Hi, the councils and orchard contractors we weld for keep asking how to cut steep rough banks without a man walking on them. I'd like us to build a radio-controlled tracked mower for that, with a small dozer blade on the front so it earns money in winter too. It needs a 550 mm cut, with the height set from the transmitter anywhere between 30 and 130 mm. The worst banks are 45 degrees. On the level it should keep up at least 3 km/h. Refuelling is fine, but nobody wants to stop and charge it. There are stones in that grass: hitting one mustn't wreck the cutter, and they mustn't fly out at people. The dozer blade should push with 1,000 N, lift 100 mm clear with 15 kg of snow on it, and clear a path wider than the machine.

With the blade on, it has to pass a 1.2 m gate, stand on a 1.5 m trailer bed and get under branches at 650 mm. Keep it under 200 kg, because that's what the loading ramps take. The electrics must be 24 V, like the chargers these people own. One stop button has to kill tracks, lifts and engine without trusting any software, and it must stop when the radio signal is lost. Expect rain, dust and constant shaking.

We'd make 500 a year, and I want the build cost under 3,000 dollars. You know us: a sheet-steel and welding shop with two welders. There's no money for press tools or moulds, so a few thousand dollars has to cover all the tooling.

## Design

## What a 45-degree bank asks

I count on 178 kg with the dozer blade. Straight up 45 degrees the tracks must pull 178 × 9.81 × 0.707 = 1,235 N, and the ground must offer a friction coefficient of 1.0. Motors can supply the first at their peak. At their rating 5 N m a track is left for rolling drag, and at 200 kg the climb alone takes 66 N m, over the 64 rated, so a lower gear has to be worked out: 35:1 gives 75 N m and still 3.1 km/h. Only turf can supply the second.

A 550 mm cut with 9 mm beside each blade tip and 3 mm walls makes a deck 574 mm wide over its walls. Two 150 mm tracks outside it bring the machine to 930 mm, so a 1,010 mm dozer blade clears 40 mm more on each side and still passes the gate.

## Petrol for the cutter, current for the tracks

| Option | At the brief's limits | Verdict |
|---|---|---|
| Batteries only | 4.4 kW for one hour at 42 Wh/kg (lead) is 105 kg of batteries | over 200 kg; lithium is lighter but dear, and still stops to charge |
| Engine with hydraulic tracks | pump, motors, tank, and hoses that follow a rising engine | too dear, and not our trade |
| Engine on the cutter, electric tracks | 224 cc engine, alternator, small battery | chosen |

The vertical-shaft engine turns the cutter directly: 4.4 kW at 3,200 rpm is 13 N m. A belt drives a 28 V, 1,500 W alternator. Two 12 V, 20 Ah lead batteries cover peaks. They are the cheap choice, and the cost aim decides it.

Each track has a 750 W brushless gear motor, 30:1, with a spring brake.

## Motors above the deck

With the sprocket at idler height, the motor can, which reaches 72 mm inboard, would stand in the deck. I raise the sprocket to 303 mm, so the track runs in a triangle. The motor's underside is then at 301 mm, and the deck's top rises only to about 262 mm.

The sprocket's ten 60 mm pitches give 0.6 m a turn, or 3.6 km/h at 100 rpm. Idlers slide in slots, 37 mm in and 11 mm out, to fit and tension the track. A self-aligning bearing outboard of each sprocket supports the shaft's end. Shims and slots bring its bracket into line with the shaft.

## A cutter that gives way to stones

A rigid bar passes a stone's blow straight to the crankshaft. Two blades that swing on bolts fold back instead. Each weighs about 0.18 kg with its centre 215 mm out, so it pulls 0.18 × 0.215 × 335² ≈ 4.3 kN. A 14 mm step in the blade keeps the bolt heads above the cut. Fourteen hinged flaps close the deck's ends.

## Lifting engine and deck level

Four separate screws would need position sensors to stay level. One actuator in the middle would hit the engine. Two self-locking actuators on the rails therefore push one welded lever, and tie rods work the rear cranks. Four hangers carry the deck, and two drag links hold it fore and aft.

## What each drive needs and has

| Drive | Needs | Has |
|---|---|---|
| Track, each | 1,235 / 2 × 0.0955 = 59 N m at 45 degrees, before rolling drag | 64 N m rated, 105 peak |
| Deck lift, each | 422 N × 185 / 52 / 2 = 750 N at the top of the lift, where the deck rises 185 mm per radian of the lever; deck estimated at 43 kg | 1,500 N |
| Dozer actuator | about 2,800 N at a 1,000 N push | 4,000 N |

The dozer actuator acts only 77 mm from the pivot when the edge is on the ground, which is why it is the stronger type.

## Making 500 with two welders

| Pieces | Material | Process and what it asks |
|---|---|---|
| Side plates, box, covers, deck, levers, dozer | S235 sheet, 1.5 to 8 mm | laser and press brake; bend radius of one thickness |
| Rails, cross tubes, bumper | S235 tube | sawn and drilled; bumper bent |
| Sprockets, idlers, rollers | cast steel | sand-cast with draft; only hubs, seats and wheel rims turned |
| Axles, spacers, collars, tie rods | 11SMnPb30 | turned, zinc-plated |
| Cutter hub | C45 | turned, broached |
| Blades | 42CrMo4 | laser-cut, bent, hardened, edge ground |
| Bushes, pivot sleeves, crank pins | phosphor bronze | turned |
| Wear strip | natural rubber | cut on a steel-rule die |
| Hub board | FR4 | two-layer circuit board, varnished |

Each side plate is web, shelf and outer track-beam wall in one Z, which saves two long welds a side. The tooling limit settles the wheels: sand patterns are affordable, forging dies are not. Weldments are powder-coated.

Engine, alternator, gear motors, tracks, actuators, bearings, batteries, switchgear, lamps and fasteners are bought.

## A stop button that needs no software

The batteries feed a 160 A breaker, a 200 A contactor and the motor driver. Both motors at peak draw 2 × 64 = 128 A. The selector and stop button are in series with the contactor's coil. Opening either cuts tracks and actuators, shuts the brakes and drops the ignition relay, which stops the engine.

With one plug type, the hub board's seven relay outputs could be swapped, so that the light switch starts the engine, or the ignition comes off the stop button. Starter, ignition, dozer, lamps and lifts therefore each have their own keyed plugs, and the always-live charging lead has a different type. The leads are labelled, and checked before the first start.

Leads for lamps and dozer run inside the rails; those of the lift actuators pass through lined loops on top. The engine's leads hang in a bight for the deck's 135 mm of travel.

## Assembly and service

1. Weld and coat frame, deck, lift lever and dozer.
2. Fit gear motors, sprockets, outer bearings and wheels, then bumper, lamps and rear cranks.
3. Build the deck with engine, alternator and balanced cutter, and raise it from below.
4. Fit lever, hangers and actuators; lever on the tracks and tension them.
5. Fill and wire the box; fit lid and cover; pin on the dozer.

One screw frees the hinged lid. The dozer comes off with two clipped pins and the shoulder screw at its actuator's eye; the actuator and its lead stay on the machine.

## Check against the brief

| Target | Verdict |
|---|---|
| 550 mm cut; height 30 to 130 mm | met: 550; about 20 to 155 |
| 3 km/h | met by calculation: 3.6 at rated speed, 3.1 with the lower gear |
| 45-degree banks | **missed as a working limit**, see below |
| No charging stops | to be tested |
| Survives stones; none thrown out | to be tested |
| 1,000 N push | motors: 2 × 64 / 0.0955 = 1,340 N, less rolling drag; grip: 1,000 / (178 × 9.81) = 0.57 is needed, so **missed** on packed snow, where rubber finds about 0.3, until studs or chains that give 0.57 are found |
| Lift 100 mm with 15 kg of snow | met: edge rises to about 145 mm above the ground; actuator needs about 1,000 N |
| Path wider than the machine | met: 1,010 against 930 mm |
| 1.2 m gate, 1.5 m bed, 650 mm height | met: 1,010 wide; about 1,280 long with the dozer up; about 560 high with the deck up |
| 200 kg | to be weighed: adding up the pieces gives about 178 kg, over my aim of 165, which leaves 22 kg for the clutch and winch called for below |
| 24 V | met: two 12 V batteries in series; starter, drives, lamps and charging socket are 24 V types |
| Stop button | met in the circuit; the cutter runs down, having no clutch or brake |
| Stop on lost signal | **missed**: this one relies on the controller, so the radio must be a dearer one whose receiver has a safety relay, in series with the stop button, and is itself fed from ahead of that relay, or it could never switch on; room for it in the box is still to be found |
| 3,000 dollars | not costed, so a priced parts list is due before release; lead batteries, sheet steel, sand castings and the lack of lift sensors serve it, while the dearer radio, clutch and winch eat into it |
| Tooling for a few thousand dollars | open: patterns, cutting die and welding jigs need quotes |
| 500 a year, two welders | not shown: the welding hours for each machine must be added up |
| Rain, dust, shaking | to be tested: it has a lid seal, sealed bearings and locked bolts, but only mesh keeps spray out of the fan vents, so they need baffles |

**Slope.** I estimate that the machine tips backward at about 52 degrees with the dozer, but at 46 without it, and 45 with the deck raised. That leaves nothing for a jerk. I also expect the tracks to slip at about 1,400 N, a coefficient of 0.80, or 39 degrees. The safe slope must come from tests, and the engine's lubrication at 45 degrees needs its maker's word, or another engine must be chosen. A tilt sensor, still to be added to the hub board, must keep the machine off anything steeper: at the limit that the tests set, the controller slows the tracks to a stop, and then lets them turn only back the way they came. For 45 degrees a winch rope anchored at the top of the bank must hold it, and only while that rope is taut may the controller pass the limit; pull, fixing and the sensing of a taut rope are still to be worked out. The model below has no tilt sensor, no safety relay in its radio, no winch and no clutch or brake on its cutter. Each of these holds up its release, as do the slope tests and the word on lubrication.

**Cutter.** It also turns whenever the engine charges, even while the dozer pushes snow. A clutch with a spring brake must go between belt pulley and cutter, engaged only by current from behind the contactor; its stopping time, the depth it takes under the deck, and how evenly the engine runs without the cutter's mass have to be worked out.

**Other trade-offs**
- At full charge the alternator takes about 5.6 N m of the engine's 13, if it is 80% efficient. Should the 7.4 left prove too little in rough grass, charging must be held back while it cuts.
- Both tracks at rated torque draw 78 A against some 50 A of charging, so long climbs drain the batteries. If tests show them running flat, it needs a larger alternator.
- The dozer has no trip spring. At track slip its actuator sees about 3,700 of its 4,000 N. Better grip or a kerb hit at speed would exceed that, so a trip spring must be designed in before release.
- The tank passes the top cover at about 7 mm, so the hangers float only 4 mm.

design.py (build123d, millimetres) builds the pieces and their assembly, and ends with product, the parts list, where each made piece names the folder of its shop programs. Its other words: bodies: what moves as one, the first standing still; joins: how the copies of a body hold; joints: a tree, each at 0 in the pose drawn; stops: copies that meet at the end of a range; loops: pins that close a linkage; couples: gears, screws, belts and cables; cables: drawn only; order: each copy with the way it comes from, and how far; show: about six seconds of the product at work; yearly: how many are made in a year; spec: the ratings, loads, sizes and flows of such a product; drives: what moves each axis; tools: tool points with their payload. Part 1 of 4:

FILE: design.py
"""Radio-controlled tracked slope mower, mm cut, with dozer blade.

x is the machine's right, y is forward, z is up; the origin lies on the floor under the middle rollers.
"""
import math
from functools import cache

from build123d import *


# ---------------------------------------------------------------- sizes
SKIN, THIN, SHEET, PLATE, LINK_T, LEVER_T, CRANK_T = 1.5, 2, 3, 4, 5, 6, 8  # stock thicknesses; mild steel is bent at a radius of one thickness
INCH = 25.4
CLEAR = {3: 3.4, 4: 4.5, 6: 6.6, 8: 9, 10: 11, 12: 13}  # clearance holes
PITCH = {3: 0.5, 4: 0.7, 6: 1, 8: 1.25, 10: 1.5, 12: 1.75, 22: 1.5}
CLINCH_HOLE = {3: 4.2, 4: 5.4, 6: 8.7}
SIDES = (1, -1)  # right, left

# Tracks and wheels
TRACK_X, TRACK_W, TRACK_LINKS = 390, 150, 33
CORD, CARCASS, LUG_H, GUIDE_H = 7.5, 15, 12, 30  # the cords lie CORD over the running face
IDLER_Y, AXLE_Z, IDLER_R, ROLLER_R = 310, 115, 88, 75
ROLLER_Z = AXLE_Z - IDLER_R + ROLLER_R
RIM_W, RIM_T, WEB_T, HUB_W, HUB_D, HUB_END = 26, 9, 9, 50, 66, (60, 10)
WHEEL_BEARING, SHAFT_BEARING = (20, 47, 14), (17, 40, 16)  # 6204, and the self-aligning 2203
SEAT_FIT, AXLE_D, SPACER_D, AXLE_THREAD = 0.02, 19.99, 28, 28
SPROCKET, SPROCKET_TEETH, SPROCKET_W, TOOTH_H = (-195, 303), 10, 14, 11.5
SPROCKET_HUB_D, SPROCKET_HUB_W, SHAFT_D, SHAFT_KEY = 50, 34, 25, (8, 7, 32)  # DIN 6885 key
MOTOR_AT, MOTOR_D, MOTOR_L, GEARCASE_X = (-222, 352), 100, 72, 348
MOTOR_BOLT_R, MOTOR_BOLT_ANGLES = 62, (190, 222, 254, 286)  # the web is free to flex between the gear case and the rail's end weld
BRACKET_X, BRACKET_TOP_R, BRACKET_HALF, FOOT_HALF, FOOT_BOLT_X, FOOT_BOLT_STEP = 429, 42, 72, 97, 417.5, 85
CUP_D, CUP_L, JOURNAL_D = 60, 19, 17.01  # k5 journal
FOOT_SHIM, FOOT_SLOT = SKIN, 4  # shims of up to 3 mm and slots bring each bracket in line with its shaft
TENSION_Y, TENSION_OUT, TENSION_REACH, TENSION_ROD = 200, 16, 20, 140
SHAFT_KEYWAY = SHAFT_D / 2 + 3.3  # DIN 6885

# Frame
WEB_X, BEAM_IN, BEAM_OUT, SHELF_Z, BEAM_R, BEAM_END = 300, 346, 434, 160, 35, 352
FORK_PLAY, LEAD_IN = 0.6, 1  # a wheel set goes up loose between the beam's walls, which its bolts then draw in
AXLE_L = BEAM_OUT - BEAM_IN - 2 * PLATE - FORK_PLAY
SPACER_L, COLLAR_L, SPACER_BORE = HUB_W - 2 * WHEEL_BEARING[2], (AXLE_L - HUB_W) / 2, 20.2
SLOT_Y, SLOT_L, WHEEL_WAY = 297, 62, 32
WEB_REAR, WEB_FRONT, WEB_NECK, GUSSET_YS = -345, 265, 196, (-90, 170)
DOUBLER = (136, 64)  # inside each web, where the front idler's load goes up into the rail
RAIL_X, RAIL_W, RAIL_H, RAIL_TOP, RAIL_YS, RAIL_R = 287, 40, 80, 352, (-140, 388), 4.5
RAIL_IN, RAIL_OUT, RAIL_LOW = RAIL_X - RAIL_W / 2, RAIL_X + RAIL_W / 2, RAIL_TOP - RAIL_H
NOSE_Y, CHANNEL_H, CHANNEL_W = 402, 54, 45
CROSS_TUBE, CROSS_TUBE_Z, DRAIN_D = 40, 320, 5
BUMPER_Z, BUMPER_H, BUMPER_T, BUMPER_BOLT_XS = 320, 40, 20, (210, 254)
BUMPER_HALF, BUMPER_R, BUMPER_SWEEP, BUMPER_TAIL = 385, 60, 75, 30
CRUSH_D, CRUSH_CHAMFER = 16, 21.5
LOOP, LOOP_YS, NOSE_LOOP, DECK_LOOPS = (17, 22), (-60, 10), (150, 378), ((105, -150), (-195, -95))  # welded eyes for the leads
DUCT_Z, DUCT_EXIT_Y, DUCT_HOLE, DUCT_BORE = 290, 342, 18, 13  # the rails are ducts for the leads of lamps and dozer
HOOD_YS, HOOD_TOP, HOOD_FOOT_X, HOOD_KNEE_X, HOOD_END_X, HOOD_BOLT = (360, 408), 428, 114, 166, 288, (98, 382)
LAMP_AT = (208, 382)

# Control box, lid and top cover
BOX_FRONT, BOX_REAR, BOX_LOW, BOX_TOP = -321, -479, 285, 478
LID_LOW, LID_CREASE_Z, LID_CREASE_Y, LID_LIP, LID_GAP, LID_SCREW_Z = 280, 399, -410, 13, 0.5, 303
FLOOR = BOX_LOW + THIN
SEAL, SEAL_GAP, FILTER_T, FLOOR_DRAINS = (8, 4), 2.8, 1.5, [(x, y) for x in (-282, 282) for y in (-340, -458)]
VENT_AT, FAN_SIZE, FAN_T, FAN_HOLES = (-403, 370), 92, 25, 82.5
HINGE_X, HINGE_PIN, HINGE_W, HINGE_T, HINGE_OPEN = 185, (-318, 483), 50, 3, 150
HINGE_HOLE_X, HINGE_LID_Y, HINGE_BOX_Z = 14, -341, 465
GROMMET_X, GROMMET_ZS, GROMMET_HOLE = 243, (387, 425), 30
POWER_WAYS, SIGNAL_WAYS = ((0, 6.5, 13), (-5, -7, 7), (5, -7, 7)), ((5, 5, 5), (5, -5, 5), (-5, 5, 5), (-5, -5, 6))  # outward, up, lead
CHARGE_WAYS = ((0, 0, 7),)
RIVET_NUT = (9, 9.9, 11.2, 6.5)  # M6 with a reduced head: body, head, length as set, thread
AERIAL_AT, AERIAL_HOLE = (-343, 450), 12.3
PANEL_HOLE, STOP_Y, PANEL_RISE = 22.3, -370, 4  # IEC 60947 hole for 22 mm operators
METER_X, ROCKER_X, SELECTOR_X, PORT_X = 58, 122, 186, 237
METER_CUT, ROCKER_CUT = (58, 28), (14, 29)
COVER_TOP, COVER_REAR, COVER_NOTCH_Y, COVER_FRONT, COVER_NOTCH_X, COVER_LIP = 476, -311, -170, -105, 195, 20
COVER_BOLTS = ((240, -285), (RAIL_X, -146))
STRUT_Y, STRUT_W, STRUT_BOLT_Y, CHARGE_AT = -127, 20, -107, (227, 425)
BATTERY, BATTERY_GAP, BAR_Y = (181, 77, 167), 44, -338  # 12 V 20 Ah block
BAR_BOLT_X, BATTERY_Y = BATTERY_GAP / 2 + BATTERY[0] + 9, BOX_FRONT - 6 - BATTERY[1] / 2
BATTERY_TOP, BATTERY_ROD = FLOOR + THIN + BATTERY[2], 190
DEVICES = {  # centre on the floor and screw holes about it
    "Motor driver": ((-160, -441), [(x, y) for x in (-90, 90) for y in (-20, 20)]),
    "Breaker": ((-14, -438), [(-32, 0), (32, 0)]),
    "Charge fuse": ((0, -366), [(0, -30), (0, 30)]),
    "Contactor": ((-238, -367), [(0, -32), (0, 32)]),
    "Starter solenoid": ((238, -366), [(0, -30), (0, 30)]),
    "Receiver": ((255, -439), [(0, -26), (0, 26)]),
}
BOARD_PLUGS = {
    **{name: (x, 22.5) for name, x in (("supply", -82), ("left lamp", -69), ("right lamp", -59), ("charger", -47), ("starter", -35), ("ignition", -14), ("left lift", 31), ("right lift", 43), ("dozer", 65))},
    **{name: (x, -24) for name, x in (("driver", -83), ("coil", -71), ("left fan", -61), ("lid", -47), ("right fan", 50), ("receiver", 63), ("switched", 84))},
}
BOARD, BOARD_AT, BOARD_HOLES, STANDOFF_L = (200, 60, 1.6), (135, -441), [(x, y) for x in (-95.5, 0, 95.5) for y in (-25.5, 25.5)], 16
BOARD_TOP = BOX_LOW + STANDOFF_L + BOARD[2]

# Deck and cutter; DECK_TOP is the height at which it stands
DECK_TOP, DECK_HALF, DECK_YS, DECK_WALL, SEAT_D = 213, 287, (-372, 388), 115, 250
SKIRT_X, SKIRT_HALF, DECK_RIB = 304, 300, ((80, 30), (200, 50), (DECK_HALF - SHEET, 80))  # a flange and a rib (x, depth) hold each wall off the blades
REAR_LIP, FRONT_LIP = (34, 62), (40, 35)  # length, degrees down
FLAP_RODS, ROD_DROP, ROD_D, FLAP_L, FLAP_PITCH, NARROW_FLAP, FLAP_GAP, FLAP_CURL_R = (-357, 373), 21, 10, 96, 85, 57, 8, 5.3
ROD_THREAD = 18
CUT_D, BLADE_DROP, BLADE_PIVOT_R, BLADE_W, BLADE_ROOT_W = 550, 107, 160, 56, 40
BLADE_STEP, STEP_FROM, STEP_ANGLE = 14, 26, 30  # the step keeps every bolt head above the cut; lengths run from the blade's pivot
EDGE_FROM, EDGE_ANGLE, EDGE_LAND, WING_XS, WING_Y, WING_ANGLE = 63, 25, 0.5, (70, 110), 8, 30
BLADE_BOLT, BLADE_BOLT_L, BLADE_PLAY, CARRIER_HOLE = (18, 32, 8), 30, 0.5, 12.1  # shoulder, head across and high
CARRIER_L, CARRIER_W, CARRIER_BOLT_R = 2 * BLADE_PIVOT_R + 48, 64, 29
CRANK_D, CRANK_L, CRANK_KEY = 7 / 8 * INCH, 101 / 32 * INCH, (3 / 16 * INCH, 3 / 16 * INCH, 9 / 4 * INCH)  # SAE J609 mower shaft, 7/8 x 3 5/32 in
CRANK_BOLT, ENGINE_BOLT_R, SHOULDER_DROP = (3 / 8 * INCH, INCH / 24, 1.5 * INCH), 101.5, 14  # 3/8-24 UNF x 1 1/2; 8 in bolt circle
PILOT_D, PILOT_L, PILOT_WASHER, PILOT_BORE = CRANK_D - 0.035, CRANK_T + 3, (34, 3), 10
CUTTER_HUB_D, CUTTER_FLANGE_D, CUTTER_FLANGE_T, PULLEY_L = 40, 78, 8, 25
PULLEY_DS, BELT_CENTRES, BELT_ANGLE, BELT_DROP = (112, 71), 213.3, 254, 25  # AX 27 belt, 716 at its pitch line
ALTERNATOR_BOLT, ALTERNATOR_TRAVEL, GUARD_HALF, GUARD_DEEP, GUARD_BOLTS = 52, 24, 70, 40, [(s, t) for s in (135, 275) for t in (-85, 85)]
ALTERNATOR_FOOT, ALTERNATOR_H, ALTERNATOR_STUD, GUARD_ENDS = 16, 130, 38, (-68, 292)
ENGINE_Z = DECK_TOP + PLATE
CARRIER_RISE = BLADE_STEP + PLATE + BLADE_PLAY
CUTTER_HUB_L = BLADE_DROP + PLATE - SHOULDER_DROP - PULLEY_L - CRANK_T - CARRIER_RISE
BLADE_L = CUT_D / 2 - BLADE_PIVOT_R
WING_R, WING_L = 2.5 * PLATE, 20
CRANK_KEY_FLOOR = math.sqrt(CRANK_D ** 2 - CRANK_KEY[0] ** 2) / 2 - CRANK_KEY[1] / 2  # ANSI B17.1
CRANK_KEYWAY = CRANK_KEY_FLOOR + CRANK_KEY[1] + 0.15

# Deck lift
LEVER_AT, REAR_CRANK_AT, LEVER_LEAN = (293, 329), (8, 329), 9.5
PUSH_R, TUBE_R, TIE_R, TIE_LEAN, LIFT_TUBE_D = 58, 110, 62, -12.5, 20
ARM_L, ARM_DIP, HANGER_LEAD, LUG_RISE, DECK_FLOAT = 160, 10, 15, 22, 4
DRAG_FRAME, DRAG_DECK = (46, 178), (-110, DECK_TOP - 25)
RAIL_GAP, END_PLAY, THRUST_WASHER = 3, 0.5, (28, 16.2, 2.5)  # the lever's forks go over the rails with this gap a side
CRANK_X, LEVER_X = RAIL_IN - RAIL_GAP - CRANK_T, RAIL_OUT + RAIL_GAP  # inner faces of the cranks and the outer levers
PIVOT_D, PIVOT_PLAY, BUSH_D, BUSH_COLLAR, BUSH_COLLAR_D, BUSH_PLAY = 16, 0.1, 14, 6.5, 22, 0.8
PIN_FLANGE, PIN_THREAD, PIN_SOCKET, DRAG_BUSH_L, DRAG_COLLAR = (22, 1.5), 22, (8, 6), 8, 2.2
ACTUATOR_X, ACTUATOR_AT, ACTUATOR_IN, ACTUATOR_STROKE, EYE_W, EYE_HOLE, EYE_PLAY = 291, (68, 382), 200, 50, 16, 8.2, 0.5
BOSS_D, EYE_GAP = 18, EYE_W + 2 * EYE_PLAY
BOSS_LS = (ACTUATOR_X - EYE_GAP / 2 - CRANK_X - CRANK_T, LEVER_X - ACTUATOR_X - EYE_GAP / 2)
FORK_L, FORK_GAP_L, FORK_W, PUSH_ROD_D, PIVOT_HOLE = 48, 32, 16, 20, 10.2
TIE_ROD, TIE_ROD_D, TIE_THREAD = 215, 10, 28
LIFT_TUBE_L, LEVER_W = 2 * (LEVER_X + LEVER_T + 5), LEVER_X + LEVER_T - CRANK_X
SLEEVE_L, PIN_L = LEVER_W - CRANK_T + END_PLAY, RAIL_GAP + RAIL_W + END_PLAY
BUSH_L = BUSH_COLLAR + LINK_T + BUSH_PLAY

# Dozer: u runs along its arms from the pivot, v square to them
DOZER_AT, DOZER_RAISE, DOZER_W, DOZER_FACE = (476, 183), 12, 1010, 227
DOZER_CREASES, DOZER_UPPER, DOZER_LOWER = (-41, 61), (100, 15), (80, 18)  # v; length and degrees forward
DOZER_TUBE, DOZER_TUBE_AT, RIB_XS, DOZER_ARM_X, DOZER_PIN_D = 30, (172, -6), (58, 420, 478), 283, 12
WEAR_T, WEAR_FROM, WEAR_W, CLAMP_W, WEAR_BOLT_S = 10, 32, 98, 48, 56
WEAR_BOLT_XS = (-492, *range(-460, 461, 92), 492)
CLEVIS_AT, CLEVIS_GAP, MOUNT_BOLT_YS, MOUNT_BOLT_Z = (453, 295), 30, (137, 238), 178
DOZER_EYE, RAM_IN, RAM_EYE_W, RAM_HOLE, RAM_ROD_D, RAM_TUBE_D, RAM_MOTOR_D = (140, 4), 156, 28, 10.2, 22, 34, 42  # the ram is the dozer's actuator

# Engine, from its mounting face
SHROUD_TAIL, CREASE_Z, CREASE_SLOPE = -86, 258, 3.7  # the fan housing's crease falls toward its nose
SHROUD_ROWS = [(None, 108, 246), (-22, 110, 252), (-3, 121, 265), (0, 120, 264), (2, 113, 242), (6, 111, 238), (10, 100, 208)]  # over the crease (None: its foot), half width, nose
DOME_ROWS = [(246, 111, 208, -162), (266, 105, 186, -157), (282, 88, 162, -136), (292, 62, 132, -84), (295, 36, 96, -44)]  # z, half width, front, rear
GRILLE = [(26, 196), (30, 120, 150), (52, 36, 90), (84, -22, 20), (108, -58), (125, -58), (125, 196)]  # the right one, from the spine out
GRILLE_DEEP, GRILLE_CELL, GRILLE_STEP = 2.5, 8, 12
CASE_TOP, CYLINDER_X, HEAD_Y, FILLER_AT, TANK_TOP, BADGE_R, BADGE_Z = 172, -43, 256, (-86, -124), 246, 49, 286
STARTER_AT, DIPSTICK_AT, KNOB_AT, MANIFOLD_Y = (-132, -48), (152, 0), (-170, -118), 205
CYLINDER_Z, DIPSTICK_Z, KNOB_Z, STARTER_Z, ENGINE_THREAD, CRANK_THREAD = 130, 182, 190, 60, 22, 30
CRANK_KEY_DROP = SHOULDER_DROP + 4 + CRANK_KEY[2] / 2
SUMP_R, EARTH_ANGLES, EARTH_Z, EARTH_L = 114, (200, 228), 12, 6  # bolts for the earth leads of battery and alternator

# Gear motors and actuators
MOTOR_FACE, EAR_T, SHAFT_ROOT = WEB_X + PLATE, 14, 330
JOURNAL_FROM = BRACKET_X - CUP_L - TRACK_X + 1
TRACK_TORQUE = 64  # N m: 750 W at 3000 rpm, through spur gears of 30:1 that pass 90%; lightly loaded, the sprocket makes 111 rpm
JUNCTION = (22, 54, 32)  # on each motor, facing its grommet: width, reach from the axis, height
ACTUATOR_MOTOR_Z, PISTON_FROM, PISTON_L, GLAND_L, CASE_FROM, RAM_CASE_FROM = 41, 50, 10, 10, 14, 22

# Electrics
TERMINAL, STUD_H, DRIVER_ROW, SOCKET_H = (74, -24, 12), 12, 18, 10
DRIVER_SOCKETS = {"left motor": -68, "left sensors": -46, "right motor": 20, "right sensors": 46, "signals": 70}
DEVICE_SIZES = {  # base, body with its corner radius, and studs
    "Motor driver": ((192, 54), (166, 54, 56, 2), [(-24, DRIVER_ROW), (-74, -14)]),
    "Breaker": ((76, 48), (50, 48, 48, 4), [(15, 10), (-15, 10)]),
    "Charge fuse": ((24, 72), (24, 46, 38, 3), [(0, 15), (0, -15)]),
    "Contactor": ((46, 74), (46, 52, 58, 6), [(12, 0), (-12, 0)]),
    "Starter solenoid": ((24, 72), (40, 40, 50, 19), [(0, -11), (0, 11)]),
    "Receiver": ((30, 62), (30, 40, 16, 2), []),
}
BARREL_L, STOP_COLLAR_H, BEZEL_H, CONTACTS_L = 14, 10, 9, 24
METER_WINDOW, ROCKER_WINDOW = (42, 15), (11, 24)
LAMP, LAMP_Z, LAMP_THREAD = (92, 34, 42), 28, 16

# Fasteners
HEXAGON = {4: (7, 2.8, 3.2), 6: (10, 4, 5.2), 8: (13, 5.3, 6.8), 10: (16, 6.4, 8.4), 12: (18, 7.5, 10.8)}  # across flats, head, nut
FLANGED = {6: (10, 6.6, 14.2, 1.1), 8: (13, 8.1, 18, 1.2), 10: (15, 9.2, 22.3, 1.5), 12: (16, 11.5, 26.6, 1.8)}  # DIN 6921
BUTTON = {6: (13.6, 3.3, 4), 8: (17.8, 4.4, 5), 10: (21.9, 5.5, 6)}  # ISO 7380-2: flange, head, key
NYLON = {4: 5, 6: 7, 8: 9.2, 10: 11.4, 12: 14.4}
SHOULDER_SCREWS = {8: (13, 5.5, 4, 6, 11), 10: (16, 7, 5, 8, 13)}  # ISO 7379: head across and high, key, thread and its length
CLEVIS_PINS = {12: (2.5, 20, 4), 8: (1.6, 14, 3)}  # ISO 2341: clip's wire, head across and high
CROSS_HOLES = {(12, 28): 21.5, (8, 30): 26.5}  # each pin's cross hole, from its head

MIN = (Align.CENTER, Align.CENTER, Align.MIN)
MAX = (Align.CENTER, Align.CENTER, Align.MAX)
X, Y, Z = Vector(1, 0, 0), Vector(0, 1, 0), Vector(0, 0, 1)


# ---------------------------------------------------------------- plane geometry
def polar(origin, length, degrees):
    return (origin[0] + length * math.cos(math.radians(degrees)), origin[1] + length * math.sin(math.radians(degrees)))


def heading(a, b):
    return math.degrees(math.atan2(b[1] - a[1], b[0] - a[0]))


def in_dozer(point):
    return polar(DOZER_AT, math.hypot(*point), heading((0, 0), point) + DOZER_RAISE)


def bent(points, t, radius=None):
    """Section of sheet t thick whose middle runs through the points, bent at this inside radius, or at one of t."""
    points = [Vector(*p) for p in points]
    ways = [(b - a).normalized() for a, b in zip(points, points[1:])]
    skins = []
    for offset in (t / 2, -t / 2):
        edges, here = [], points[0] + Z.cross(ways[0]) * offset
        first = here
        for corner, a, b in zip(points[1:], ways, ways[1:]):
            turn = math.atan2(a.cross(b).Z, a.dot(b))
            back = ((radius or t) + t / 2) * math.tan(abs(turn) / 2)
            start, end = corner - a * back + Z.cross(a) * offset, corner + b * back + Z.cross(b) * offset
            if (start - here).length > 1e-6:
                edges.append(Edge.make_line(here, start))
            edges.append(Edge.make_tangent_arc(start, a, end))
            here = end
        last = points[-1] + Z.cross(ways[-1]) * offset
        skins.append((first, last, edges + ([Edge.make_line(here, last)] if (last - here).length > 1e-6 else [])))
    (a0, a1, left), (b0, b1, right) = skins
    return Face(Wire([*left, Edge.make_line(a1, b1), *right, Edge.make_line(b0, a0)]))


def outline(*corners):
    """Face with these corners, (x, y) or (x, y, radius)."""
    points, edges, ends = [Vector(*c[:2]) for c in corners], [], []
    for k, corner in enumerate(corners):
        a, b = (points[k] - points[k - 1]).normalized(), (points[(k + 1) % len(points)] - points[k]).normalized()
        back = corner[2] * math.tan(math.acos(a.dot(b)) / 2) if len(corner) > 2 else 0
        ends.append((points[k] - a * back, points[k] + b * back))
        edges += [Edge.make_tangent_arc(ends[-1][0], a, ends[-1][1])] if back else []
    edges += [Edge.make_line(a[1], b[0]) for a, b in zip(ends, ends[1:] + ends[:1]) if (a[1] - b[0]).length > 1e-6]
    face = Face(Wire(edges))
    return face if face.normal_at().Z > 0 else -face


def mirrored(half, *middle):
    """The corners of an outline's right half, any on its middle line, and those of the left."""
    return [*half, *middle, *[(-c[0], *c[1:]) for c in half[::-1]]]


def wrap(*circles):
    """Closed line round circles (centre, radius) that are listed anticlockwise."""
    normals = [heading(a, b) - math.degrees(math.acos((r - s) / math.dist(a, b))) for (a, r), (b, s) in zip(circles, circles[1:] + circles[:1])]
    edges = []
    for k, (centre, r) in enumerate(circles):
        (ahead, s), sweep_by = circles[(k + 1) % len(circles)], (normals[k] - normals[k - 1]) % 360
        edges.append(Edge.make_three_point_arc(*(polar(centre, r, normals[k - 1] + sweep_by * f) for f in (0, 0.5, 1))))
        edges.append(Edge.make_line(polar(centre, r, normals[k]), polar(ahead, s, normals[k])))
    return Wire(edges)


def lobes(*circles):
    return Face(wrap(*circles))


def across(y):
    """Sketch plane for (x, z) at this y."""
    return Plane.XZ.offset(-y)


PUSH_PIN = polar(LEVER_AT, PUSH_R, 90 - LEVER_LEAN)
LIFT_TUBE_AT = polar(LEVER_AT, TUBE_R, 90 - LEVER_LEAN)
TIE_PINS = [polar(p, TIE_R, 90 - TIE_LEAN) for p in (REAR_CRANK_AT, LEVER_AT)]
ARM_ENDS = [polar(p, ARM_L, 180 + ARM_DIP) for p in (REAR_CRANK_AT, LEVER_AT)]
LUG_PINS = [(y + HANGER_LEAD, DECK_TOP + LUG_RISE) for y, _ in ARM_ENDS]
MOTOR_BOLTS = [polar(SPROCKET, MOTOR_BOLT_R, a) for a in MOTOR_BOLT_ANGLES]
ENGINE_BOLTS = [polar((0, 0), ENGINE_BOLT_R, BELT_ANGLE + a) for a in (60, 180, 300)]
TRACK_WHEELS = ((-IDLER_Y, AXLE_Z), (IDLER_Y, AXLE_Z), SPROCKET)
TOOTH_ANGLE = (heading(TRACK_WHEELS[1], SPROCKET) + heading(TRACK_WHEELS[0], SPROCKET)) / 2  # the middle of the track's wrap
LID_LINE = [(BOX_FRONT, BOX_TOP), (LID_CREASE_Y, BOX_TOP), (BOX_REAR, LID_CREASE_Z), (BOX_REAR, LID_LOW)]
LID_SLOPE = heading(LID_LINE[2], LID_LINE[1])
PANEL = Plane((0, *polar(LID_LINE[2], math.dist(*LID_LINE[1:3]) / 2 + PANEL_RISE, LID_SLOPE)), x_dir=X, z_dir=(0, *polar((0, 0), 1, LID_SLOPE + 90)))
WEAR_FACE = Plane((0, DOZER_FACE, DOZER_CREASES[0]), x_dir=X, z_dir=(0, *polar((0, 0), 1, DOZER_LOWER[1])))  # its y runs down to the edge


def lid_line(depth):
    """The lid's outer line, moved in by depth."""
    half = [math.radians(a) / 2 for a in (LID_SLOPE, 90 - LID_SLOPE)]
    return [(BOX_FRONT, BOX_TOP - depth), (LID_CREASE_Y + depth * math.tan(half[0]), BOX_TOP - depth),
            (BOX_REAR + depth, LID_CREASE_Z - depth * math.tan(half[1])), (BOX_REAR + depth, LID_LOW)]


def dozer_line(depth):
    """The dozer plate's front line from top to bottom, moved back by depth."""
    upper = (DOZER_FACE - depth, DOZER_CREASES[1] + depth * math.tan(math.radians(DOZER_UPPER[1] / 2)))
    lower = (DOZER_FACE - depth, DOZER_CREASES[0] - depth * math.tan(math.radians(DOZER_LOWER[1] / 2)))
    return [polar(upper, DOZER_UPPER[0], 90 - DOZER_UPPER[1]), upper, lower, polar(lower, DOZER_LOWER[0], DOZER_LOWER[1] - 90)]


# ---------------------------------------------------------------- frame
def beam_wall(top):
    """A beam wall's outline up to this height, with its axle slots."""
    with BuildSketch(mode=Mode.PRIVATE) as wall:
        with Locations((0, AXLE_Z)):
            SlotOverall(2 * BEAM_END, 2 * BEAM_R)
            Rectangle(2 * IDLER_Y, top - AXLE_Z, align=(Align.CENTER, Align.MIN))
        with Locations((-SLOT_Y, AXLE_Z), (SLOT_Y, AXLE_Z)):
            SlotOverall(SLOT_L, CLEAR[12], mode=Mode.SUBTRACT)
        with Locations((0, ROLLER_Z)):
            Circle(CLEAR[12] / 2, mode=Mode.SUBTRACT)
    return wall.sketch


@cache
def make_side_plate_right():
    """Web, shelf and outer beam wall in one Z."""
    web_x, wall_x, shelf_z, knee = WEB_X + PLATE / 2, BEAM_OUT - PLATE / 2, SHELF_Z - PLATE / 2, 1.5 * PLATE
    foot, rail_end, ear_top = shelf_z + knee, RAIL_YS[0] - SHEET, CROSS_TUBE_Z + CROSS_TUBE / 2
    with BuildPart() as plate:
        with BuildSketch(Plane.YZ.offset(WEB_X)):
            add(outline((WEB_REAR, foot), (WEB_FRONT, foot), (WEB_FRONT, 200, 8), (212, 205, 30), (WEB_NECK, RAIL_LOW), (rail_end, RAIL_LOW), (rail_end, 330, 4),
                        (MOTOR_AT[0], 330), (MOTOR_AT[0], ear_top), (-335, ear_top, 10), (-358, 312, 10), (-358, BOX_LOW - 10, 10), (WEB_REAR, 195, 20)))
            with Locations(MOTOR_AT):
                Circle(MOTOR_D / 2 + 2, mode=Mode.SUBTRACT)
            with Locations(*MOTOR_BOLTS, *[(y, MOUNT_BOLT_Z) for y in MOUNT_BOLT_YS]):
                Circle(CLEAR[8] / 2, mode=Mode.SUBTRACT)
            with Locations(DRAG_FRAME):
                Circle(BUSH_D / 2, mode=Mode.SUBTRACT)
        extrude(amount=PLATE)
        extrude(across(WEB_REAR) * bent([(web_x, foot), (web_x, shelf_z), (web_x + knee, shelf_z)], PLATE), WEB_FRONT - WEB_REAR, Y)
        with BuildSketch(Plane.XY.offset(SHELF_Z - PLATE)):
            add(outline((web_x + knee, WEB_REAR), (325, WEB_REAR, 10), (BEAM_IN - 6, -IDLER_Y, 10), (wall_x - knee, -IDLER_Y), (wall_x - knee, IDLER_Y),
                        (BEAM_IN - 6, IDLER_Y, 10), (325, WEB_FRONT, 10), (web_x + knee, WEB_FRONT)))
            with Locations((TRACK_X, -IDLER_Y), (TRACK_X, IDLER_Y)):
                SlotOverall(2 * (IDLER_Y - TENSION_Y + 10), WHEEL_WAY, rotation=90, mode=Mode.SUBTRACT)
            with Locations((TRACK_X, 0)):
                SlotOverall(2 * ROLLER_R, WHEEL_WAY, rotation=90, mode=Mode.SUBTRACT)
            with Locations((FOOT_BOLT_X, SPROCKET[0])), GridLocations(0, FOOT_BOLT_STEP, 1, 3):
                Circle(CLEAR[8] / 2, mode=Mode.SUBTRACT)
        extrude(amount=PLATE)
        extrude(across(-IDLER_Y) * bent([(wall_x - knee, shelf_z), (wall_x, shelf_z), (wall_x, shelf_z - knee)], PLATE), 2 * IDLER_Y, Y)
        extrude(Plane.YZ.offset(BEAM_OUT - PLATE) * beam_wall(shelf_z - knee), PLATE, X)
    return plate.part


def make_side_plate_left():
    with BuildPart() as plate:
        add(make_side_plate_right())
        mirror(about=Plane.YZ, mode=Mode.REPLACE)
    return plate.part


def make_beam_wall():
    with BuildPart() as wall:
        extrude(Plane.YZ * beam_wall(SHELF_Z - PLATE), PLATE / 2, X, both=True)
    return wall.part


def make_gusset():
    """From the shelf up to the rail."""
    top = RAIL_LOW - SHELF_Z
    with BuildPart() as gusset:
        with BuildSketch(Plane.XZ):
            add(outline((0, 6), (6, 0), (68, 0), (68, 6), (20, 20, 40), (8, 85), (PLATE, top + 2), (0, top + 2)))
            with Locations((RAIL_OUT - RAIL_R - MOTOR_FACE, top + RAIL_R)):
                Circle(RAIL_R, mode=Mode.SUBTRACT)
        extrude(amount=PLATE / 2, both=True)
    return gusset.part


def make_web_doubler():
    """About its top front corner."""
    length, height = DOUBLER
    with BuildPart() as doubler:
        with BuildSketch(Plane.YZ):
            add(outline((0, 0), (-length, 0), (-length, -height, 20), (0, -height, 10)))
        extrude(amount=PLATE / 2, both=True)
    return doubler.part


def make_tension_lug():
    with BuildPart() as lug:
        with BuildSketch(Plane.XZ):
            add(outline((0, -18), (TENSION_OUT + 12, -18, 4), (TENSION_OUT + 12, 18, 4), (0, 18)))
            with Locations((TENSION_OUT, 0)):
                Circle(CLEAR[10] / 2, mode=Mode.SUBTRACT)
        extrude(amount=PLATE / 2, both=True)
    return lug.part


def make_rail():
    with BuildPart() as rail:
        with BuildSketch(across(RAIL_YS[0])):
            RectangleRounded(RAIL_W, RAIL_H, RAIL_R)
            RectangleRounded(RAIL_W - 2 * SHEET, RAIL_H - 2 * SHEET, RAIL_R - SHEET, mode=Mode.SUBTRACT)
        extrude(amount=RAIL_YS[1] - RAIL_YS[0], dir=Y)
        with BuildSketch(Plane.YZ):
            with Locations(*[(y, z - RAIL_TOP + RAIL_H / 2) for y, z in (LEVER_AT, REAR_CRANK_AT)]):
                Circle(PIVOT_D / 2)
        extrude(amount=RAIL_W, both=True, mode=Mode.SUBTRACT)
        with Locations((0, STRUT_BOLT_Y, RAIL_H / 2)):
            CounterSinkHole(RIVET_NUT[0] / 2, RIVET_NUT[1] / 2, 2 * SHEET, 90)  # for an M6 rivet nut
        with Locations(Plane.YZ.offset(-RAIL_W / 2)), Locations((DUCT_EXIT_Y, DUCT_Z - RAIL_LOW - RAIL_H / 2)):
            Hole(DUCT_HOLE / 2, 2 * SHEET)  # lets the leads out inboard
    return rail.part


def make_left_rail():
    with BuildPart() as rail:
        add(make_rail())
        mirror(about=Plane.YZ, mode=Mode.REPLACE)
    return rail.part


def cable_loop(foot):
    width, height = LOOP
    with BuildPart() as eye:
        with BuildSketch(Plane.XZ):
            add(outline((-foot / 2, 0), (foot / 2, 0), (width / 2, height, 7), (-width / 2, height, 7)))
            with Locations((0, height / 2)):
                SlotOverall(height - 2 * SHEET, width - 2 * SHEET, rotation=90, mode=Mode.SUBTRACT)
        extrude(amount=SHEET / 2, both=True)
    return eye.part


def make_cable_loop():
    return cable_loop(LOOP[0])


def make_deck_cable_loop():
    """On a wide foot, since it takes the tug of a starter lead's bight."""
    return cable_loop(4 * LOOP[0])


def make_rail_cap():
    with BuildPart() as cap:
        with BuildSketch(Plane.XZ):
            RectangleRounded(RAIL_W, RAIL_H, RAIL_R)
        extrude(amount=THIN / 2, both=True)
    return cap.part


def make_duct_cap():
    """Closes a rail's rear end, and lets the leads in."""
    with BuildPart() as cap:
        with BuildSketch(Plane.XZ):
            RectangleRounded(RAIL_W, RAIL_H, RAIL_R)
            with Locations((0, DUCT_Z - RAIL_LOW - RAIL_H / 2)):
                Circle(DUCT_HOLE / 2, mode=Mode.SUBTRACT)
        extrude(amount=SHEET / 2, both=True)
    return cap.part


def make_front_channel():
    top, low, web = RAIL_TOP - PLATE / 2, RAIL_TOP - CHANNEL_H + PLATE / 2, NOSE_Y - PLATE / 2
    with BuildPart() as channel:
        extrude(Plane.YZ * bent([(NOSE_Y - CHANNEL_W, top), (web, top), (web, low), (NOSE_Y - CHANNEL_W, low)], PLATE), RAIL_IN, X, both=True)
        with Locations(*[(s * x, y, RAIL_TOP) for s in SIDES for x, y in (HOOD_BOLT, LAMP_AT)]):
            Hole(CLEAR[6] / 2, 2 * PLATE)
        with Locations(across(NOSE_Y)), Locations(*[(s * x, BUMPER_Z) for s in SIDES for x in BUMPER_BOLT_XS]):
            Hole(CLEAR[10] / 2, 2 * PLATE)
    return channel.part


def square_tube(size, length):
    with BuildPart(mode=Mode.PRIVATE) as tube:
        with BuildSketch(Plane.YZ):
            RectangleRounded(size, size, 1.5 * THIN)
            RectangleRounded(size - 2 * THIN, size - 2 * THIN, 0.5 * THIN, mode=Mode.SUBTRACT)
        extrude(amount=length / 2, both=True)
    return tube.part


def make_cross_tube():
    with BuildPart() as tube:
        add(square_tube(CROSS_TUBE, 2 * WEB_X))
        with Locations((0, 0, -CROSS_TUBE / 2)):
            Hole(DRAIN_D / 2, 2 * THIN)  # vent and drain
    return tube.part


def make_actuator_lug():
    rise = ACTUATOR_AT[1] - RAIL_TOP
    with BuildPart() as lug:
        with BuildSketch(Plane.YZ):
            add(outline((-16, -rise), (12, -rise), (12, 11, 10), (-12, 11, 10)))
            Circle(EYE_HOLE / 2, mode=Mode.SUBTRACT)
        extrude(amount=PLATE / 2, both=True)
    return lug.part


def make_bumper():
    start = Vector(BUMPER_HALF, 0)
    end = Vector(*polar((BUMPER_HALF, -BUMPER_R), BUMPER_R, 90 - BUMPER_SWEEP))
    with BuildPart() as bumper:
        with BuildLine() as path:
            Line((0, 0), start)
            RadiusArc(start, end, BUMPER_R)
            PolarLine(end, BUMPER_TAIL, -BUMPER_SWEEP)
        with BuildSketch(Plane.YZ):
            RectangleRounded(BUMPER_T, BUMPER_H, 1.5 * SHEET)
            RectangleRounded(BUMPER_T - 2 * SHEET, BUMPER_H - 2 * SHEET, 0.5 * SHEET, mode=Mode.SUBTRACT)
        sweep(path=path.wire())
        mirror(about=Plane.YZ)
        with Locations(Plane.XZ), Locations(*[(s * x, 0) for s in SIDES for x in BUMPER_BOLT_XS]):
            Hole(CLEAR[10] / 2, BUMPER_T)
        with Locations(Plane.ZX.offset(BUMPER_T / 2)), Locations(*[(0, s * x) for s in SIDES for x in BUMPER_BOLT_XS]):
            CounterSinkHole(CRUSH_D / 2 + 0.25, CRUSH_CHAMFER / 2, 2 * SHEET, 90)  # the sleeves' weld chamfers
    return bumper.part


def make_crush_sleeve():
    return sleeve(CRUSH_D, CLEAR[10], BUMPER_T - SHEET)  # welded into the bumper round each bolt and dressed flush


def make_clevis_lug():
    """About its pin; it lies against the bumper's front and underside."""
    face, low = NOSE_Y + BUMPER_T - CLEVIS_AT[0], BUMPER_Z - BUMPER_H / 2 - CLEVIS_AT[1]
    with BuildPart() as lug:
        with BuildSketch(Plane.YZ):
            add(lobes(((0, 0), 14), ((face, low + 26), 4), ((face - 12, low - 2), 6)))
            with Locations((face, low)):
                Rectangle(BUMPER_T, BUMPER_H, align=(Align.MAX, Align.MIN), mode=Mode.SUBTRACT)
            Circle(RAM_HOLE / 2, mode=Mode.SUBTRACT)
        extrude(amount=LINK_T / 2, both=True)
    return lug.part


def make_lamp_hood():
    low, top = RAIL_TOP + THIN / 2, HOOD_TOP - THIN / 2
    half = [(HOOD_FOOT_X, low), (HOOD_KNEE_X, top), (HOOD_END_X, top)]
    with BuildPart() as hood:
        extrude(across(HOOD_YS[0]) * bent([(-x, z) for x, z in half[::-1]] + half, THIN), HOOD_YS[1] - HOOD_YS[0], Y)
        with Locations(*[(s * HOOD_BOLT[0], HOOD_BOLT[1], low) for s in SIDES]):
            Hole(CLEAR[6] / 2, THIN)
    return hood.part


def make_lamp_grille():
    slope, low, count, step = (HOOD_KNEE_X - HOOD_FOOT_X) / (HOOD_TOP - RAIL_TOP), BUMPER_Z + BUMPER_H / 2 + 1, 6, 9.5
    edge = lambda z: HOOD_FOOT_X - 1 + (z - RAIL_TOP) * slope
    with BuildPart() as grille:
        with BuildSketch(Plane.XZ):
            add(outline((edge(low), low), (HOOD_END_X - 20, low, 3), (HOOD_END_X, HOOD_TOP - 24, 6), (HOOD_END_X, HOOD_TOP), (edge(HOOD_TOP), HOOD_TOP, 4)))
            for k in range(count):
                z = RAIL_TOP + 3 + k * step
                left, right = edge(z) + 22, HOOD_END_X - 32 + 2.5 * k
                with Locations(((left + right) / 2, z)):
                    SlotOverall(right - left, 6, mode=Mode.SUBTRACT)
        extrude(amount=THIN / 2, both=True)
    return grille.part


# ---------------------------------------------------------------- control box and covers
FAN_SCREWS = [(VENT_AT[0] + a * FAN_HOLES / 2, VENT_AT[1] + b * FAN_HOLES / 2) for a in SIDES for b in SIDES]
HINGE_XS = [s * HINGE_X + t * HINGE_HOLE_X for s in SIDES for t in SIDES]
DEVICE_SCREWS = [(x + a, y + b) for (x, y), holes in DEVICES.values() for a, b in holes]
BOARD_SCREWS = [(BOARD_AT[0] + a, BOARD_AT[1] + b) for a, b in BOARD_HOLES]


def vent():
    with BuildSketch(mode=Mode.PRIVATE) as slots:
        for outer, inner in ((41, 36), (31, 26), (20, 7)):
            Circle(outer)
            Circle(inner, mode=Mode.SUBTRACT)
        with PolarLocations(0, 3, start_angle=90):
            Rectangle(FAN_SIZE / 2, 7, align=(Align.MIN, Align.CENTER), mode=Mode.SUBTRACT)
    return slots.sketch


def make_box():
    """Floor, front wall, rear lip and two vented sides."""
    floor, front, rear, side, knee = BOX_LOW + THIN / 2, BOX_FRONT - THIN / 2, BOX_REAR + SKIN + THIN / 2, WEB_X - THIN / 2, 1.5 * THIN
    inside, foot, top = lid_line(SKIN + SEAL_GAP), floor + knee, BOX_TOP - SKIN - SEAL_GAP
    with BuildPart() as box:
        extrude(Plane.YZ * bent([(front, top), (front, floor), (rear, floor), (rear, LID_SCREW_Z + 15)], THIN), side - knee, X, both=True)
        with Locations((0, front, foot + THIN)):
            Box(2 * (WEB_X - THIN - 0.5), THIN, top - foot - THIN, align=MIN)
        with BuildPart() as wall:
            extrude(across(rear + knee) * bent([(side - knee, floor), (side, floor), (side, foot)], THIN), front - rear - 2 * knee, Y)
            with BuildSketch(Plane.YZ.offset(WEB_X - THIN)):
                add(outline((rear + knee, foot), (front - knee, foot), (front - knee, foot + THIN), (BOX_FRONT, foot + THIN), inside[0], inside[1], (rear + knee, inside[2][1])))
                with Locations(VENT_AT):
                    add(vent(), mode=Mode.SUBTRACT)
                with Locations(*FAN_SCREWS):
                    Circle(CLEAR[4] / 2, mode=Mode.SUBTRACT)
            extrude(amount=THIN)
            mirror(about=Plane.YZ)
        with Locations(Plane.YZ.offset(WEB_X)), Locations(AERIAL_AT):
            Hole(AERIAL_HOLE / 2, 2 * THIN)
        with Locations(across(front)):
            with Locations((0, GROMMET_ZS[0]), *[(s * GROMMET_X, z) for s in SIDES for z in GROMMET_ZS]):
                Hole(GROMMET_HOLE / 2, THIN)
            with Locations(*[(x, HINGE_BOX_Z) for x in HINGE_XS]):
                Hole(CLINCH_HOLE[4] / 2, THIN)
        with Locations(across(rear)), Locations((0, LID_SCREW_Z)):
            Hole(CLINCH_HOLE[6] / 2, THIN)
        for size, places in ((3, BOARD_SCREWS), (4, DEVICE_SCREWS), (6, [(s * BAR_BOLT_X, BAR_Y) for s in SIDES])):
            with Locations(*[(x, y, floor) for x, y in places]):
                Hole(CLINCH_HOLE[size] / 2, THIN)
        with Locations(*[(x, y, floor) for x, y in FLOOR_DRAINS]):
            Hole(DRAIN_D / 2, THIN)
    return box.part


def make_lid():
    side, knee = WEB_X + LID_GAP + SKIN / 2, 1.5 * SKIN
    root, tip = lid_line(2 * SKIN), lid_line(LID_LIP)
    with BuildPart() as lid:
        for k in range(3):  # a mitred lip on each facet
            way = heading(root[k], root[k + 1])
            start, end = (0.3 if k else 0), (0.3 if k < 2 else 0)
            a, b = polar(root[k], start, way), polar(root[k + 1], -end, way)
            along = Vector(0, *polar((0, 0), 1, way))
            extrude(Plane((0, *a), x_dir=X, z_dir=along) * bent([(side - knee, knee), (side, knee), (side, 0)], SKIN), math.dist(a, b), along)
            extrude(Plane.YZ.offset(side - SKIN / 2) * outline(a, b, polar(tip[k + 1], -end, way), polar(tip[k], start, way)), SKIN, X)
        mirror(about=Plane.YZ)
        extrude(Plane.YZ * bent(lid_line(SKIN / 2), SKIN), side - knee, X, both=True)
        with BuildSketch(PANEL):
            for x, size in ((METER_X, METER_CUT), (ROCKER_X, ROCKER_CUT)):
                with Locations((x, 0)):
                    Rectangle(*size)
            with Locations((SELECTOR_X, 0), (PORT_X, 0)):
                Circle(PANEL_HOLE / 2)
        extrude(amount=-SKIN, mode=Mode.SUBTRACT)
        with Locations((0, STOP_Y, BOX_TOP)):
            Hole(PANEL_HOLE / 2, 2 * SKIN)
        with Locations(*[(x, HINGE_LID_Y, BOX_TOP) for x in HINGE_XS]):
            Hole(CLINCH_HOLE[4] / 2, 2 * SKIN)
        with Locations(across(BOX_REAR)), Locations((0, LID_SCREW_Z)):
            Hole(CLEAR[8] / 2, 2 * SKIN)
    return lid.part


def make_top_cover():
    top, side, front, knee, lip_from = COVER_TOP - THIN / 2, WEB_X + THIN / 2, COVER_FRONT - THIN / 2, 1.5 * THIN, -275
    half = [(side - knee, COVER_REAR, 30), (side - knee, front - knee), (COVER_NOTCH_X, front - knee), (COVER_NOTCH_X, COVER_NOTCH_Y, 6)]
    with BuildPart() as cover:
        extrude(across(lip_from) * bent([(side - knee, top), (side, top), (side, COVER_TOP - COVER_LIP)], THIN), front - knee - lip_from, Y)
        extrude(Plane.YZ.offset(COVER_NOTCH_X) * bent([(front - knee, top), (front, top), (front, COVER_TOP - COVER_LIP)], THIN), side - knee - COVER_NOTCH_X, X)
        mirror(about=Plane.YZ)
        with BuildSketch(Plane.XY.offset(COVER_TOP - THIN)):
            add(outline(*mirrored(half)))
            with Locations(*[(s * x, y) for s in SIDES for x, y in COVER_BOLTS]):
                Circle(CLEAR[6] / 2, mode=Mode.SUBTRACT)
        extrude(amount=THIN)
        with BuildSketch(across(COVER_FRONT)):  # tab for the charging socket
            right, low = 2 * CHARGE_AT[0] - COVER_NOTCH_X, CHARGE_AT[1] - 27
            add(outline((COVER_NOTCH_X, COVER_TOP - COVER_LIP), (COVER_NOTCH_X, low, 6), (right, low, 6), (right, COVER_TOP - COVER_LIP)))
            with Locations(CHARGE_AT):
                Circle(PANEL_HOLE / 2, mode=Mode.SUBTRACT)
        extrude(amount=THIN)
    return cover.part


def make_cover_strut():
    low, top, top_bolt = RAIL_TOP + PLATE / 2, COVER_TOP - THIN - PLATE / 2, COVER_BOLTS[1][1]
    with BuildPart() as strut:
        extrude(Plane.YZ * bent([(STRUT_BOLT_Y + 10, low), (STRUT_Y, low), (STRUT_Y, top), (top_bolt - 10, top)], PLATE), STRUT_W / 2, X, both=True)
        with Locations((0, STRUT_BOLT_Y, low)):
            Hole(CLEAR[6] / 2, PLATE)
        with Locations((0, top_bolt, top)):
            Hole(CLINCH_HOLE[6] / 2, PLATE)
    return strut.part


def make_cover_bracket():
    top, bolt = COVER_TOP - THIN - PLATE / 2, COVER_BOLTS[0][1]
    with BuildPart() as bracket:
        extrude(Plane.YZ * bent([(BOX_FRONT + PLATE / 2, top - 30), (BOX_FRONT + PLATE / 2, top), (bolt + 12, top)], PLATE), STRUT_W / 2, X, both=True)
        with Locations((0, bolt, top)):
            Hole(CLINCH_HOLE[6] / 2, PLATE)
    return bracket.part


def make_battery_tray():
    """A shallow pan with open corners, one for each battery."""
    lip, knee = 15, 1.5 * THIN
    end, side = (size / 2 + 0.5 + THIN / 2 for size in BATTERY[:2])
    pan = lambda half: bent([(-half, lip), (-half, THIN / 2), (half, THIN / 2), (half, lip)], THIN)
    with BuildPart() as tray:
        extrude(Plane.YZ * pan(side), end - knee - THIN, X, both=True)
        extrude(Plane.XZ * pan(end), side - knee - THIN, Y, both=True)
    return tray.part


def make_battery_bar():
    with BuildPart() as bar:
        with BuildSketch():
            RectangleRounded(2 * BAR_BOLT_X + 20, 20, 4)
            with GridLocations(2 * BAR_BOLT_X, 0, 2, 1):
                Circle(CLEAR[6] / 2, mode=Mode.SUBTRACT)
        extrude(amount=PLATE)
    return bar.part


def make_hub_board():
    with BuildPart() as board:
        with BuildSketch():
            Rectangle(*BOARD[:2])
            with Locations(*BOARD_HOLES):
                Circle(1.6, mode=Mode.SUBTRACT)
        extrude(amount=BOARD[2])
    return board.part


# ---------------------------------------------------------------- running gear; round pieces have their axis along z
def wheel_section(radius, stock=0):
    """Half section of a wheel without its bore; with stock on the faces that are turned, it is the casting's."""
    hub, rim, web, inner, (end, step) = HUB_D / 2, RIM_W / 2 + stock, WEB_T / 2, radius - RIM_T, HUB_END
    nose = [(hub - 1.3, HUB_W / 2 + stock)] if stock else [(end / 2 - 0.5, HUB_W / 2), (end / 2, HUB_W / 2 - 0.5), (end / 2, HUB_W / 2 - step), (hub - 0.6, HUB_W / 2 - step)]
    half = [*nose, (hub, web, 5), (inner - 1, web, 4), (inner + 0.1 * stock, rim), (radius + stock, rim)]
    parting = [(radius + stock + 0.5, 0)] if stock else []
    return outline((0, HUB_W / 2 + stock), *half, *parting, *[(c[0], -c[1], *c[2:]) for c in half[::-1]], (0, -HUB_W / 2 - stock))

def wheel(radius):
    _, seat, width = WHEEL_BEARING
    with BuildPart() as body:
        revolve(Plane.XZ * wheel_section(radius), Axis.Z)
        chamfer(body.edges().filter_by(GeomType.CIRCLE).group_by(SortBy.RADIUS)[-1], 1)
        with Locations(Plane.XY.offset(HUB_W / 2), Plane.YX.offset(HUB_W / 2)):
            CounterBoreHole(seat / 2 - 3, (seat - SEAT_FIT) / 2, width, HUB_W / 2)  # N7 seats for 6204
        mouths = body.edges().filter_by(GeomType.CIRCLE).filter_by(lambda e: abs(e.radius - seat / 2) < 0.1).sort_by(Axis.Z)
        chamfer([mouths[0], mouths[-1]], 0.5)
    return body.part


def make_idler():
    return wheel(IDLER_R)


def make_roller():
    return wheel(ROLLER_R)


def bush(outer, bore, length, edge=0.5):
    with BuildPart() as ring:
        Cylinder(outer / 2, length, align=MIN)
        Hole(bore / 2)
        chamfer(ring.edges().filter_by(GeomType.CIRCLE).group_by(SortBy.RADIUS)[-1], edge)
    return ring.part


def make_axle():
    with BuildPart() as axle:
        add(bush(AXLE_D, 10.2, AXLE_L, LEAD_IN))
        with Locations(Plane.XY.offset(AXLE_L), Plane.YX):
            Hole(6, AXLE_THREAD)  # M12
    return axle.part


def make_bearing_spacer():
    return bush(SPACER_D, SPACER_BORE, SPACER_L)


def make_axle_collar():
    return bush(SPACER_D, SPACER_BORE, COLLAR_L, LEAD_IN)


def make_tensioner():
    """Lies on the beam wall, x = 0, about the axle bolt; the rod leaves toward -y."""
    flange = -TENSION_REACH - PLATE / 2
    with BuildPart() as plate:
        extrude(bent([(PLATE / 2, 18), (PLATE / 2, flange), (TENSION_OUT + 12, flange)], PLATE), 17, Z, both=True)
        with Locations(Plane.YZ):
            Hole(CLEAR[12] / 2, 2 * PLATE)
        with Locations(across(flange)), Locations((TENSION_OUT, 0)):
            Hole(5, PLATE)  # M10
    return plate.part


def sprocket_web():
    """Toothed ring on four spokes; a tooth points along x."""
    root = IDLER_R
    with BuildSketch(mode=Mode.PRIVATE) as web:
        Circle(root)
        with PolarLocations(0, SPROCKET_TEETH):
            add(outline((root - 5, -16), (root + TOOTH_H, -6, 4), (root + TOOTH_H, 6, 4), (root - 5, 16)))
        with BuildSketch(mode=Mode.SUBTRACT) as windows:
            Circle(root - 14)
            Circle(SPROCKET_HUB_D / 2 + 6, mode=Mode.SUBTRACT)
            with PolarLocations(0, 2, start_angle=-18, angular_range=180):
                Rectangle(2 * root, 18, mode=Mode.SUBTRACT)
            fillet(windows.vertices(), 7)
    return web.sketch


def sprocket_blank(stock=0):
    """The casting, drafted from its middle plane, with this stock on the hub's faces."""
    hub, top, web = SPROCKET_HUB_D / 2, SPROCKET_HUB_W / 2 + stock, SPROCKET_W / 2
    with BuildPart(mode=Mode.PRIVATE) as blank:
        extrude(sprocket_web(), web, Z, taper=2)
        revolve(Plane.XZ * outline((0, 0), (hub + 5, 0), (hub + 5, web), (hub, web, 4), (hub - 0.04 * (top - web), top), (0, top)), Axis.Z)
        mirror(about=Plane.XY)
    return blank.part


def make_sprocket():
    with BuildPart() as sprocket:
        add(sprocket_blank())
        Hole(SHAFT_D / 2)
        chamfer(sprocket.edges().filter_by(GeomType.CIRCLE).filter_by(lambda e: abs(e.radius - SHAFT_D / 2) < 0.01), 0.5)
        Box(SHAFT_KEYWAY, SHAFT_KEY[0], SPROCKET_HUB_W, align=(Align.MIN, Align.CENTER, Align.CENTER), mode=Mode.SUBTRACT)  # DIN 6885 keyway
    return sprocket.part


def make_bracket_plate():
    low, arch = SHELF_Z + FOOT_SHIM + PLATE - SPROCKET[1], 40
    with BuildPart() as plate:
        with BuildSketch(Plane.YZ):
            add(lobes(((0, 0), BRACKET_TOP_R), ((-BRACKET_HALF + 2, low), 2), ((BRACKET_HALF - 2, low), 2)))
            with Locations((0, low)):
                Rectangle(2 * FOOT_HALF, 10, align=(Align.CENTER, Align.MAX), mode=Mode.SUBTRACT)
            add(lobes(((0, low + 22), arch - 4), ((0, low - 60), arch + 12)), mode=Mode.SUBTRACT)
        extrude(amount=LEVER_T / 2, both=True)
    return plate.part


def foot_plate(t):
    with BuildPart() as foot:
        with BuildSketch():
            with Locations((7, 0)):
                RectangleRounded(33, 2 * FOOT_HALF + FOOT_SLOT, 4)
            with GridLocations(0, FOOT_BOLT_STEP, 1, 3):
                SlotCenterToCenter(FOOT_SLOT, CLEAR[8], rotation=90, mode=Mode.SUBTRACT)
        extrude(amount=t)
    return foot.part


def make_bracket_foot():
    return foot_plate(PLATE)


def make_bracket_shim():
    return foot_plate(FOOT_SHIM)  # the middle thickness of a set; the one with which the shaft turns free is taken


def make_bearing_cup():
    with BuildPart() as cup:
        Cylinder(CUP_D / 2, CUP_L, align=MIN)
        Hole((SHAFT_BEARING[1] + SEAT_FIT) / 2)  # H7 seat in which the 2203 floats both ways
        chamfer(cup.edges().filter_by(GeomType.CIRCLE), 0.5)
    return cup.part


def make_track():
    """Drawn round its wheels, about its middle plane."""
    pitch_r, half, edge = IDLER_R + CORD, TRACK_W / 2, CARCASS - CORD
    path = Plane.YZ * wrap(*[(c, pitch_r) for c in TRACK_WHEELS])
    first = path.param_at_point((0, *polar(SPROCKET, pitch_r, TOOTH_ANGLE)))

    def station(link):  # x across, y along, z outward
        f = (first + link / TRACK_LINKS) % 1
        return Plane(path @ f, x_dir=X, z_dir=(path % f).cross(X))

    with BuildPart() as lug:
        extrude(Plane.XY.offset(edge + LUG_H) * outline((16, -5), (40, -4), (56, -12), (67, -12), (67, -1), (49, 6), (45, 18), (36, 18), (32, 8), (16, 7)), -LUG_H - 2, taper=-16)
    with BuildPart() as guide:
        for z, x, size in ((-CORD + 1, 26, (18, 32)), (-CORD - GUIDE_H, 25, (9, 18))):
            with BuildSketch(Plane.XY.offset(z)), Locations((x, 0)):
                Rectangle(*size)
        loft()
        mirror(about=Plane.YZ)
    with BuildPart() as pocket:
        extrude(Plane.YZ * outline((-20, -CORD - 4), (20, -CORD - 4), (9, 5), (-9, 5)), SPROCKET_W / 2 + 2, X, both=True)
    with BuildPart() as track:
        side = [(12, edge - 1), (13, edge), (half, edge, 2), (half, 0, 2), (38, -CORD)]
        start = station(-first * TRACK_LINKS)
        sweep(Plane(start.origin, x_dir=X, z_dir=X.cross(start.z_dir)) * outline(*mirrored(side)), path)
        links = range(TRACK_LINKS)
        add([station(k).location * pocket.part for k in links], mode=Mode.SUBTRACT)
        add([station(k + at).location * Rot(0, 0, turn) * part for k in links for at, turn, part in ((0.25, 0, lug.part), (0.75, 180, lug.part), (0.5, 0, guide.part))])
        split(bisect_by=Plane.XY)  # the lugs flatten on the floor
    return track.part


# ---------------------------------------------------------------- deck and cutter; the deck's top is z = 0
def make_deck():
    wall, top, low, knee = DECK_HALF - SHEET / 2, -SHEET / 2, SHEET / 2 - DECK_WALL, 1.5 * SHEET
    with BuildPart() as deck:
        extrude(across(DECK_YS[0]) * bent([(-wall, -DECK_WALL), (-wall, top), (wall, top), (wall, -DECK_WALL)], SHEET), DECK_YS[1] - DECK_YS[0], Y)
        with BuildSketch(Plane.YZ), Locations((0, -DECK_WALL)):  # room for the skirt's bend, with a relief at each end
            Rectangle(2 * SKIRT_HALF, 4 * SHEET)
            with GridLocations(2 * SKIRT_HALF + SHEET, 0, 2, 1):
                SlotOverall(7 * SHEET, SHEET, rotation=90)
        extrude(amount=DECK_HALF, both=True, mode=Mode.SUBTRACT)
        for s in SIDES:
            extrude(Plane.XZ * bent([(s * wall, low + knee), (s * wall, low), (s * SKIRT_X, low)], SHEET), SKIRT_HALF, Y, both=True)
        for y, way, (length, drop) in ((DECK_YS[0], -1, REAR_LIP), (DECK_YS[1], 1, FRONT_LIP)):
            corner = (y + way * knee, top)
            extrude(Plane.YZ * bent([(y, top), corner, polar(corner, way * length, -way * drop)], SHEET), wall - knee, X, both=True)
        with BuildSketch(Plane.YZ):
            with Locations(*[(y, -ROD_DROP) for y in FLAP_RODS]):
                Circle(CLEAR[6] / 2)
            with Locations((DRAG_DECK[0], DRAG_DECK[1] - DECK_TOP)):
                Circle(BUSH_D / 2)
        extrude(amount=DECK_HALF, both=True, mode=Mode.SUBTRACT)
        with BuildSketch():
            add(engine_holes())
            with Locations(Rot(0, 0, BELT_ANGLE)):
                with Locations(*GUARD_BOLTS):
                    Circle(CLINCH_HOLE[6] / 2)
                with Locations((BELT_CENTRES, 0)):
                    SlotCenterToCenter(ALTERNATOR_TRAVEL, PULLEY_DS[1] + 11)
                    with GridLocations(2 * ALTERNATOR_BOLT, 2 * ALTERNATOR_BOLT, 2, 2):
                        SlotCenterToCenter(ALTERNATOR_TRAVEL, CLEAR[8])
        extrude(amount=-SHEET, mode=Mode.SUBTRACT)
    return deck.part


def make_deck_rib():
    """Under the deck, from the engine's seat to a wall, where the blades pass nearest."""
    inner, wall = DECK_RIB[0][0], DECK_RIB[-1][0]
    with BuildPart() as rib:
        with BuildSketch(Plane.XZ):
            add(outline(*[(x, -depth, 3) for x, depth in DECK_RIB], (wall, -PLATE), (wall - PLATE, 0), (inner, 0)))
        extrude(amount=SHEET / 2, both=True)
    return rib.part


def engine_holes():
    with BuildSketch(mode=Mode.PRIVATE) as holes:
        Circle(32)
        with Locations(*ENGINE_BOLTS):
            Circle(CLEAR[8] / 2)
    return holes.sketch


def make_engine_seat():
    with BuildPart() as seat:
        with BuildSketch():
            Circle(SEAT_D / 2)
            add(engine_holes(), mode=Mode.SUBTRACT)
        extrude(amount=PLATE)
    return seat.part


def make_deck_lug():
    with BuildPart() as lug:
        with BuildSketch(Plane.YZ):
            add(outline((-24, -LUG_RISE), (24, -LUG_RISE), (12, 13, 12), (-12, 13, 12)))
            Circle(4, mode=Mode.SUBTRACT)  # M8
        extrude(amount=CRANK_T / 2, both=True)
    return lug.part


def make_flap_rod():
    half = DECK_HALF - SHEET
    with BuildPart() as rod:
        Cylinder(ROD_D / 2, 2 * half)
        with Locations(Plane.XY.offset(half), Plane.YX.offset(half)):
            Hole(3, ROD_THREAD)  # M6
    return rod.part
